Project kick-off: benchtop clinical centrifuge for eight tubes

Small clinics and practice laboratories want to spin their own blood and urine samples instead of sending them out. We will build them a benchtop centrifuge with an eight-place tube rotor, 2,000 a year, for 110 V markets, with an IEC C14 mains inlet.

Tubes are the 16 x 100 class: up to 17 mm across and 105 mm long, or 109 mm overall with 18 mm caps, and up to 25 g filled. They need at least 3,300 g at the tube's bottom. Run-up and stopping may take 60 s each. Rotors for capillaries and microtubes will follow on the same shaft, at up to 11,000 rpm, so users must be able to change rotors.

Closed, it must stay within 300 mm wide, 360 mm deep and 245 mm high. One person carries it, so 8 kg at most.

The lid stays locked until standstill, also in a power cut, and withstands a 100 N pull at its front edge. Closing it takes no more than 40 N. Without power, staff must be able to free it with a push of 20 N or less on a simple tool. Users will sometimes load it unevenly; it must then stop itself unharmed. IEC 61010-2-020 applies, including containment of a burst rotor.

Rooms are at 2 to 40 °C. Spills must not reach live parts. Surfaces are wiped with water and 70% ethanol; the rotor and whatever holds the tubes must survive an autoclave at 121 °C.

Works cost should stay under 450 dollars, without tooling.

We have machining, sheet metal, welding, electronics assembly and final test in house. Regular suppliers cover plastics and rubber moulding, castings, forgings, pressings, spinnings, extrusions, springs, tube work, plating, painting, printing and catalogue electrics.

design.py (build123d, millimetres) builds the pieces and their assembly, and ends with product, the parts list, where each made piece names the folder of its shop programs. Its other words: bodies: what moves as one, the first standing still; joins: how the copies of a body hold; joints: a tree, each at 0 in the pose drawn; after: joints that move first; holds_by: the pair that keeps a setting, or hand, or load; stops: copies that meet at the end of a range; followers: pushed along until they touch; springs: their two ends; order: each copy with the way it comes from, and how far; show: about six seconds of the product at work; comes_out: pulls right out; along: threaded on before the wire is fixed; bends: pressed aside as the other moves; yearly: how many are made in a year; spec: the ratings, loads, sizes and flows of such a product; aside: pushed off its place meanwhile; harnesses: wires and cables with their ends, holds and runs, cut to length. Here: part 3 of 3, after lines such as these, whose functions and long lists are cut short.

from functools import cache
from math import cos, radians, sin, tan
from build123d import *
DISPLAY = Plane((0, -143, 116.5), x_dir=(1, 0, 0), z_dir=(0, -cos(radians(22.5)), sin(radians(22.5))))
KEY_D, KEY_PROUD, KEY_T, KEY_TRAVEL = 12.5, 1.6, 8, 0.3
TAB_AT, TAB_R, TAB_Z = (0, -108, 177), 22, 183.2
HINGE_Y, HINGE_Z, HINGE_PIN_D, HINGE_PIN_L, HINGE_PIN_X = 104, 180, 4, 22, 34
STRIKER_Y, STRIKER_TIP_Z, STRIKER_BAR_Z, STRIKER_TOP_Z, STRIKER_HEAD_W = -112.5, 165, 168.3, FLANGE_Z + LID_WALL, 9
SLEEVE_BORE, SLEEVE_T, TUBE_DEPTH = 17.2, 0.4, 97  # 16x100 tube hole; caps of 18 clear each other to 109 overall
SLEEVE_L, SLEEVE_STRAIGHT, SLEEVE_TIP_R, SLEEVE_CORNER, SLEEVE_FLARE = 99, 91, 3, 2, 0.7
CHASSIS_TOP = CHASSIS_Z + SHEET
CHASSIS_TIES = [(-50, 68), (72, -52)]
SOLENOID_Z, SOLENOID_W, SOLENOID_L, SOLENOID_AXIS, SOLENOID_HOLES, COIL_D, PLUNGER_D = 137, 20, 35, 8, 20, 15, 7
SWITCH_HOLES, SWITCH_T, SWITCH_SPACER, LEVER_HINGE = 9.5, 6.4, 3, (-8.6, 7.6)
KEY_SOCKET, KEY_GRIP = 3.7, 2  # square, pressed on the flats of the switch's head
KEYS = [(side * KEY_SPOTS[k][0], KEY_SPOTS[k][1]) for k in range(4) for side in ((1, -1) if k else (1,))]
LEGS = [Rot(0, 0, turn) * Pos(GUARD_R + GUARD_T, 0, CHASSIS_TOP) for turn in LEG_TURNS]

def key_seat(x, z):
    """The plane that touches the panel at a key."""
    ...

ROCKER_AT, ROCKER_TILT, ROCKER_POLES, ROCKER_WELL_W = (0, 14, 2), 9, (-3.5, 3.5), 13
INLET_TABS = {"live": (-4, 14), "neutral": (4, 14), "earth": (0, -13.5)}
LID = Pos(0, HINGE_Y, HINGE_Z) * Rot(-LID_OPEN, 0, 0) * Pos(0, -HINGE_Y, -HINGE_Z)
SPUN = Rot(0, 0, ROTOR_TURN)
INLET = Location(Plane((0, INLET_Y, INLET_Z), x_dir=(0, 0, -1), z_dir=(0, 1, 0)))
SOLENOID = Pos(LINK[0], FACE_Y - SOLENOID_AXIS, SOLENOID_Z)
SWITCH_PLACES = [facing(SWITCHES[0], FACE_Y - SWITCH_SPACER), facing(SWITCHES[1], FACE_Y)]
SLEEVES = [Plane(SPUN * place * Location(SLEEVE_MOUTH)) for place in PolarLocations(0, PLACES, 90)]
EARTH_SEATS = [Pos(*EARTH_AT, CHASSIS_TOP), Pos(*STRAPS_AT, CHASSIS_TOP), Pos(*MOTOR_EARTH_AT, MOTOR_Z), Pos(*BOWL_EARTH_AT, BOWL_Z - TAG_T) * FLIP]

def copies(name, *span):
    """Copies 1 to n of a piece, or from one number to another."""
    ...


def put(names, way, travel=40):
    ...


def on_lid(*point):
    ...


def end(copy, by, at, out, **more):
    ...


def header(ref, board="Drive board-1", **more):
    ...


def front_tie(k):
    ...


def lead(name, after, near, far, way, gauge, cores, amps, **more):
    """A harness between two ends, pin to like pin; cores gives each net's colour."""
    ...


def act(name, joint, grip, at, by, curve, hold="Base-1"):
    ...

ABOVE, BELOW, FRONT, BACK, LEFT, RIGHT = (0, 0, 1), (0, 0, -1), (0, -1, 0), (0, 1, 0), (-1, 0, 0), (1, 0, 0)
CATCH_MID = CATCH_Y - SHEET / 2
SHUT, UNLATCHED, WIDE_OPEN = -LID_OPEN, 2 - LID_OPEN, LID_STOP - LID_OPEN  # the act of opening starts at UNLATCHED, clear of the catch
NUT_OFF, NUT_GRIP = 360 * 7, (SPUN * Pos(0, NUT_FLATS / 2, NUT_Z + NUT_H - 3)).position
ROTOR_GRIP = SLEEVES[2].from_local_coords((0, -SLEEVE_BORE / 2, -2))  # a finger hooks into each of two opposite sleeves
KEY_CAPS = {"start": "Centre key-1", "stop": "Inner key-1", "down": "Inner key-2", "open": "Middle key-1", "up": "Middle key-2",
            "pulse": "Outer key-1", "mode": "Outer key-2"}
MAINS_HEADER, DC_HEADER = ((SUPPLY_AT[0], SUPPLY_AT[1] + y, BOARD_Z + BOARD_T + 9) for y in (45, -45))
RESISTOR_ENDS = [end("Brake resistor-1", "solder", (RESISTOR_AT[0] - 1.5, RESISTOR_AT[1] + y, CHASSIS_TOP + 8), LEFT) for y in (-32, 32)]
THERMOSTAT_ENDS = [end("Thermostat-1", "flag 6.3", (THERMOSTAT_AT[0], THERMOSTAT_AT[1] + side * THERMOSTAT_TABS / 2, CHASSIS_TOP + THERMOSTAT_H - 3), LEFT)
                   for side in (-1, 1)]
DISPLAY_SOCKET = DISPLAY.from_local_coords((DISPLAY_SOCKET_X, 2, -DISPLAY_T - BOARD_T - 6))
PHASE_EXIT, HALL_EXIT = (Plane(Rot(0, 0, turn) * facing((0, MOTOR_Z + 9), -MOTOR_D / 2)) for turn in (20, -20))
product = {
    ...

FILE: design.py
    "harnesses": [
        {"name": "Mains", "after": "Inlet-1",
         "ends": {**{name: end("Inlet-1", "spade 4.8", (INLET * Pos(*tab, -32)).position, FRONT) for name, tab in INLET_TABS.items()},
                  "supply": end("Power supply-1", "JST VH 3", MAINS_HEADER, ABOVE, row=RIGHT),
                  "stud": end("Earth stud-1", "ring M4", EARTH_SEATS[0].position, LEFT)},
         "holds": {"tie": {"tie": "Chassis-1", "at": (*CHASSIS_TIES[0], CHASSIS_TOP + 2.5), "along": LEFT}},
         "runs": [["live", 70, "tie", 70, (-74, 60, 66), "supply"], ["neutral", 65, "tie"], ["earth", 80, (-8, 66, 58), "stud"]],
         "wires": [["L", "live.1", "supply.1", "AWG18 brown", 1.6], ["N", "neutral.1", "supply.3", "AWG18 blue", 1.6],
                   ["PE", "earth.1", "stud.1", "AWG18 green-yellow"]]},
        {"name": "Earth straps", "after": "Isolator nut-4",
         "ends": {"stud": end("Earth stud-2", "ring M4", EARTH_SEATS[1].position, FRONT),
                  "motor": end("Earth stud-3", "ring M4", EARTH_SEATS[2].position, RIGHT),
                  "bowl": end("Bowl stud-1", "ring M4", EARTH_SEATS[3].position, BACK, after="@bowl")},
         "runs": [["stud", 65, (62, 35, 50), "motor"], ["stud", 100, (58, 52, 52), (60, 74, 66), "bowl"]],
         "wires": [["PE", "stud.1", "motor.1", "AWG18 silicone green-yellow"], ["PE", "stud.1", "bowl.1", "AWG18 green-yellow"]]},
        lead("24 V", "Inlet-1", header("J1"), end("Power supply-1", "JST VH 2", DC_HEADER, ABOVE, row=RIGHT), [60],
             "AWG18", {"GND": "black", "VIN": "red"}, 5),
        lead("Motor", "Isolator nut-4", header("J2"), end("Motor-1", "lead", PHASE_EXIT.origin, PHASE_EXIT.z_dir), [55],
             "AWG20 silicone", {"U": "yellow", "V": "red", "W": "black"}, 4.2),
        lead("Hall sensors", "Isolator nut-4", header("J5"), end("Motor-1", "lead", HALL_EXIT.origin, HALL_EXIT.z_dir), [55],
             "AWG26", {"+5V": "red", "GND": "black", "HALL_A": "blue", "HALL_B": "green", "HALL_C": "white", "NTC": "yellow"}, 0.03),
        lead("Rotor sensors", "Isolator nut-4", header("J6"), header("J1", "Sensor board-1"), [85, (4, -38, 77)],
             "AWG26", {"+5V": "red", "GND": "black", "ROTOR": "white", "SDA": "blue", "SCL": "yellow"}, 0.01),
        {"name": "Brake", "after": "Inlet-1", "ends": {"board": header("J3"), "resistor": RESISTOR_ENDS[0], "thermostat": THERMOSTAT_ENDS[0]},
         "holds": {"tie": {"tie": "Chassis-1", "at": (*CHASSIS_TIES[1], CHASSIS_TOP + 2), "along": BACK}},
         "runs": [["board", 60, (64, -70, 54), "tie", 35, "resistor"], ["tie", 90, (66, -24, 48), (72, -4, 60), "thermostat"]],
         "wires": [["+24V", "board.1", "resistor.1", "AWG22 silicone red", 1.6], ["DUMP", "board.2", "thermostat.1", "AWG22 silicone white", 1.6]]},
        lead("Brake link", "Inlet-1", RESISTOR_ENDS[1], THERMOSTAT_ENDS[1], [75, (66, 26, 48), (72, 8, 60)], "AWG22 silicone", {"LINK": "white"}, 1.6),
        {"name": "Lock", "after": "Catch nut-1",
         "ends": {"board": header("J4", after="@top"), "coil": end("Solenoid-1", "lead", SOLENOID.position + (-COIL_D / 2, 0, 5 - SOLENOID_L), LEFT),
                  **{name: end(copy, "solder", (place * Pos(-3.6, -9.2, SWITCH_T / 2)).position, BELOW, row=RIGHT, pitch=8.8)
                     for name, copy, place in zip(("lid", "catch"), copies("Microswitch", 2), SWITCH_PLACES)}},
         "holds": {"tie": front_tie(1), "upper tie": front_tie(2)},
         "runs": [["board", 110, (34, -146, 60), "tie", 45, (4, -116, 98), "coil"], ["tie", 60, (0, -112, 90), "upper tie", 44, (-19, -120, 128), "lid"],
                  ["tie", 80, (0, -116, 90), (-30, -113, 94), "catch"]],
         "wires": [["PULL", "board.1", "coil.1", "AWG24 red", 1.5], ["COIL", "board.2", "coil.2", "AWG24 blue", 1.5],
                   ["+5V", "board.3", "catch.1", "AWG24 orange", 0.01], ["+5V", "catch.1", "lid.1", "AWG24 orange", 0.01],
                   ["SHUT", "board.4", "lid.2", "AWG24 grey", 0.01], ["HOME", "board.5", "catch.2", "AWG24 white", 0.01]]},
        lead("Display", "Catch nut-1", header("J7", after="@top"),
             end("Display back-1", "JST PH 4", DISPLAY_SOCKET, -DISPLAY.z_dir, row=RIGHT, after="@front"),
             [100, (-46, -140, 62), "tie", 65, (-42, -122, 106)], "AWG26", {"+5V": "red", "GND": "black", "SDA": "blue", "SCL": "yellow"}, 0.06,
             holds={"tie": front_tie(0)}),
        lead("Keys", "Board screw-9", header("J8", after="@top"), header("J1", "Key board-1"), [95, (-26, -150, 58)], "AWG26", {"KEYS": "white", "GND": "black"}, 0.01)],
    "spec": {
        "size": (270, 321, 407), "grams": 7000, "volts": 110, "watts": 150, "rpm": 6000, "rcf": 3700, "range_c": (2, 40),
        "loads": [{"on": "Catch-1", "newtons": 150, "way": ABOVE, "at": (0, CATCH_MID, STRIKER_BAR_Z)}],  # a hand pulls at the locked lid
        "mates": [["Sleeve-1", "16x100 hole"]], "meets": ["water", "ethanol"],
        "wetted": ["Sleeve-1", "Rotor-1", "Bowl-1", "Bowl screw-1", "Sealing washer-1", "Boot-1", "Gasket-1", "Cushion-1"],  # by spills and cleaning only
        "acts": [
            act("switch on", "rocker", "Rocker-1", (INLET * Pos(7, 14, 6)).position,
                [*copies("Rocker spring", 2), *[[f"Rocker plunger-{k}", f"Contact blade-{k}"] for k in (1, 2)]],
                [(0, 3.1), (7, 2.8), (ROCKER_TILT, 1), (11, -0.6), (2 * ROCKER_TILT, -1.2)]),
            act("lid open", "lid", "Lid shell-1", on_lid(0, -126, TAB_Z + 2), [["Wave washer-1", "Lid liner-1"], ["Wave washer-2", "Lid liner-1"]],
                [(UNLATCHED, 1.8), (SHUT / 2, 1.3), (0, 0.4)]),
            act("lift", "lift rotor", "Sleeve-3", ROTOR_GRIP, [], [(0, 0), (1, 10.5), (40, 10.5)]),
            act("rotor fix", "nut", "Rotor nut-1", NUT_GRIP, [["Rotor nut-1", "Disc spring-1"], "6 mm box spanner"],
                [(NUT_OFF, 10), (260, 20), (20, 1000), (0, 2000)], hold="Rotor-1"),
            act("sleeve out", "sleeve", "Sleeve-1", SLEEVES[0].from_local_coords((0, -SLEEVE_BORE / 2, -1)), [], [(0, 0.2), (SLEEVE_L, 0.2)]),
            {"act": "tube from hole", "mate": "16x100", "hold": "Sleeve-1", "curve": [(0, 0.2), (TUBE_DEPTH, 0.2)], "source": "worked"},
            act("lid latch", "lid", "Lid shell-1", on_lid(0, -98.5, 212.5), ["Catch spring-1", ["Striker-1", "Catch-1"], ["Gasket-1", "Housing-1"]],
                [(0, 0.3), (UNLATCHED, -1.7), (SHUT + 1, 1.5), (SHUT + 0.2, 5), (SHUT + 0.1, 22), (SHUT, 28)]),
            act("key press", "start", "Centre key-1", key_seat(*KEYS[0]).origin + (0, -1.3, 0), ["click dome of the bought switch"],
                [(0, 0), (0.18, 2.6), (0.25, 1.4), (KEY_TRAVEL, 3)])]},
    "order": [
        {"put": ["Base-1"]}, put(copies("Foot", 4), BELOW), put(copies("Foot washer", 4), BELOW), put(copies("Foot screw", 4), BELOW),
        {"group": "drive", "steps": [
            {"put": ["Motor plate-1"]}, put("Earth stud-3", BELOW), put(["Motor-1", "Motor shaft-1"], ABOVE), put(copies("Motor screw", 3), BELOW),
            {"group": "spindle", "steps": [{"put": ["Spindle-1"]}, put("Drive pin-1", Plane(SPUN).x_dir)]},
            put("@spindle", ABOVE), put("Set screw-1", Plane(SPUN).x_dir),
            put(copies("Spacer", 2), ABOVE, 70), put("Sensor board-1", FRONT), put(copies("Sensor screw", 2), ABOVE, 70)]},
        {"group": "chassis", "steps": [
            {"put": ["Chassis-1"]}, put(copies("Standoff", 8) + copies("Earth stud", 2) + copies("Clinch nut", 8), BELOW),
            put(["Drive board-1", "Power supply-1", "Brake resistor-1", "Thermostat-1"], ABOVE),
            put(copies("Board screw", 8) + copies("Resistor screw", 2) + copies("Thermostat screw", 2), ABOVE),
            put(copies("Isolator", 3) + copies("Isolator plate", 6) + copies("Pillar", 4), ABOVE),
            put(copies("Isolator nut", 3) + copies("Pillar nut", 4) + copies("Resistor nut", 2) + copies("Thermostat nut", 2), BELOW),
            put(["Inlet-1", "Rocker-1", *copies("Rocker spring", 2), *copies("Rocker plunger", 2), *copies("Contact blade", 2)], BACK)]},
        put("@chassis", ABOVE), put(copies("Chassis screw", 4), ABOVE),
        put("@drive", ABOVE), put(copies("Isolator nut", 4, 6), ABOVE), put(copies("Earth washer", 3), ABOVE), put(copies("Earth nut", 3), ABOVE),
        {"group": "guard", "steps": [{"put": ["Guard ring-1"]}, *[put(f"Guard leg-{k}", Plane(leg).x_dir) for k, leg in enumerate(LEGS, 1)]]},
        put("@guard", ABOVE, 140), put(copies("Guard screw", 8), ABOVE, 140),
        {"group": "bowl", "steps": [{"put": ["Bowl-1"]}, put("Bowl stud-1", BELOW)]},
        put("@bowl", ABOVE, 90), put("Earth washer-4", BELOW, 12), put("Earth nut-4", BELOW, 12),
        put(copies("Sealing washer", 4), ABOVE, 90), put(copies("Bowl screw", 4), ABOVE, 90), put("Boot-1", ABOVE, 90),
        {"group": "lid", "steps": [
            {"put": ["Lid liner-1"]}, put(["Striker-1", "Window-1"], Plane(LID).z_dir),
            put("Lid shell-1", Plane(LID).z_dir, 50), put(copies("Lid screw", 3), -Plane(LID).z_dir), put("Gasket-1", -Plane(LID).z_dir)]},
        {"group": "front", "steps": [
            {"put": ["Front plate-1"]}, put(copies("Long standoff", 4) + copies("Catch stud", 3), BACK),
            put(copies("Catch bush", 3), FRONT),
            {"group": "lock", "steps": [
                {"put": ["Plunger-1"]}, put("Link pin-1", FRONT), put("Catch-1", BACK), put("Catch spring-1", BELOW), put("Solenoid-1", BELOW)]},
            put("@lock", FRONT), put(copies("Solenoid screw", 2), BACK), put(copies("Catch washer", 3), FRONT),
            put(copies("Switch spacer", 2), FRONT), put(copies("Microswitch", 2) + copies("Switch lever", 2), FRONT), put(copies("Spring washer", 4), FRONT),
            put(copies("Switch screw", 2) + copies("Long switch screw", 2), FRONT), put(copies("Catch nut", 3), FRONT),
            {"group": "keys", "steps": [{"put": ["Key board-1"]}, put([*copies("Tact switch", 7), *copies("Tact button", 7)], FRONT)]},
            put("@keys", FRONT), put(copies("Board screw", 9, 12), FRONT)]},
        {"group": "top", "steps": [
            {"put": ["Housing-1"]}, put(["Display-1", "Display back-1"], -DISPLAY.z_dir), put(copies("Display screw", 2), -DISPLAY.z_dir),
            put(list(KEY_CAPS.values()), BACK, 20),  # the keys stand out while the front plate goes in, and are then pressed home
            put("@front", BELOW, 130) | {"aside": {cap: (0, -KEY_GRIP - 0.1, 0) for cap in KEY_CAPS.values()}},
            put(copies("Front screw", 2), BELOW, 80), put("Bowl seal-1", BELOW, 130),
            put(copies("Hinge block", 2), ABOVE), put(copies("Hinge washer", 4), BELOW, 130), put(copies("Hinge screw", 4), BELOW, 130),
            put("@lid", ABOVE), put(copies("Wave washer", 2), BACK),  # the pins are pressed in from between the hinges
            *[{"put": [f"Hinge pin-{k}"], "path": [(-side * (HINGE_PIN_L + 1), 0, 0), (0, 5, -5), (0, 60, 0)]} for k, side in ((1, 1), (2, -1))]]},
        put("@top", ABOVE, 130), put(copies("Case screw", 5), BELOW),
        {"group": "rotor", "steps": [
            {"put": ["Rotor-1"]}, put(copies("Magnet", 2), BELOW), put("Disc spring-1", ABOVE), put("Rotor nut-1", ABOVE), put("Circlip-1", BELOW, 60),
            *[put(f"{name}-{k}", mouth.z_dir, SLEEVE_L + 5) for name in ("Sleeve", "Cushion") for k, mouth in enumerate(SLEEVES, 1)]]},
        {"put": ["@rotor"], "path": [(0, 0, 91), (0, -150, 20)]}],
    "show": [{"move": {"sleeve": 50}, "seconds": 0.5}, {"move": {"sleeve": 0}, "seconds": 0.5}, {"move": {"rotor": 180}, "seconds": 1},
             {"move": {"lid": SHUT}, "seconds": 1.2}, {"move": {"start": KEY_TRAVEL}, "light": True, "seconds": 0.2},
             {"move": {"start": 0}, "seconds": 0.1}, {"move": {"rotor": 1800}, "seconds": 1.5, "steady": True}, {"move": {"lid": 0}, "seconds": 1.2}],
}
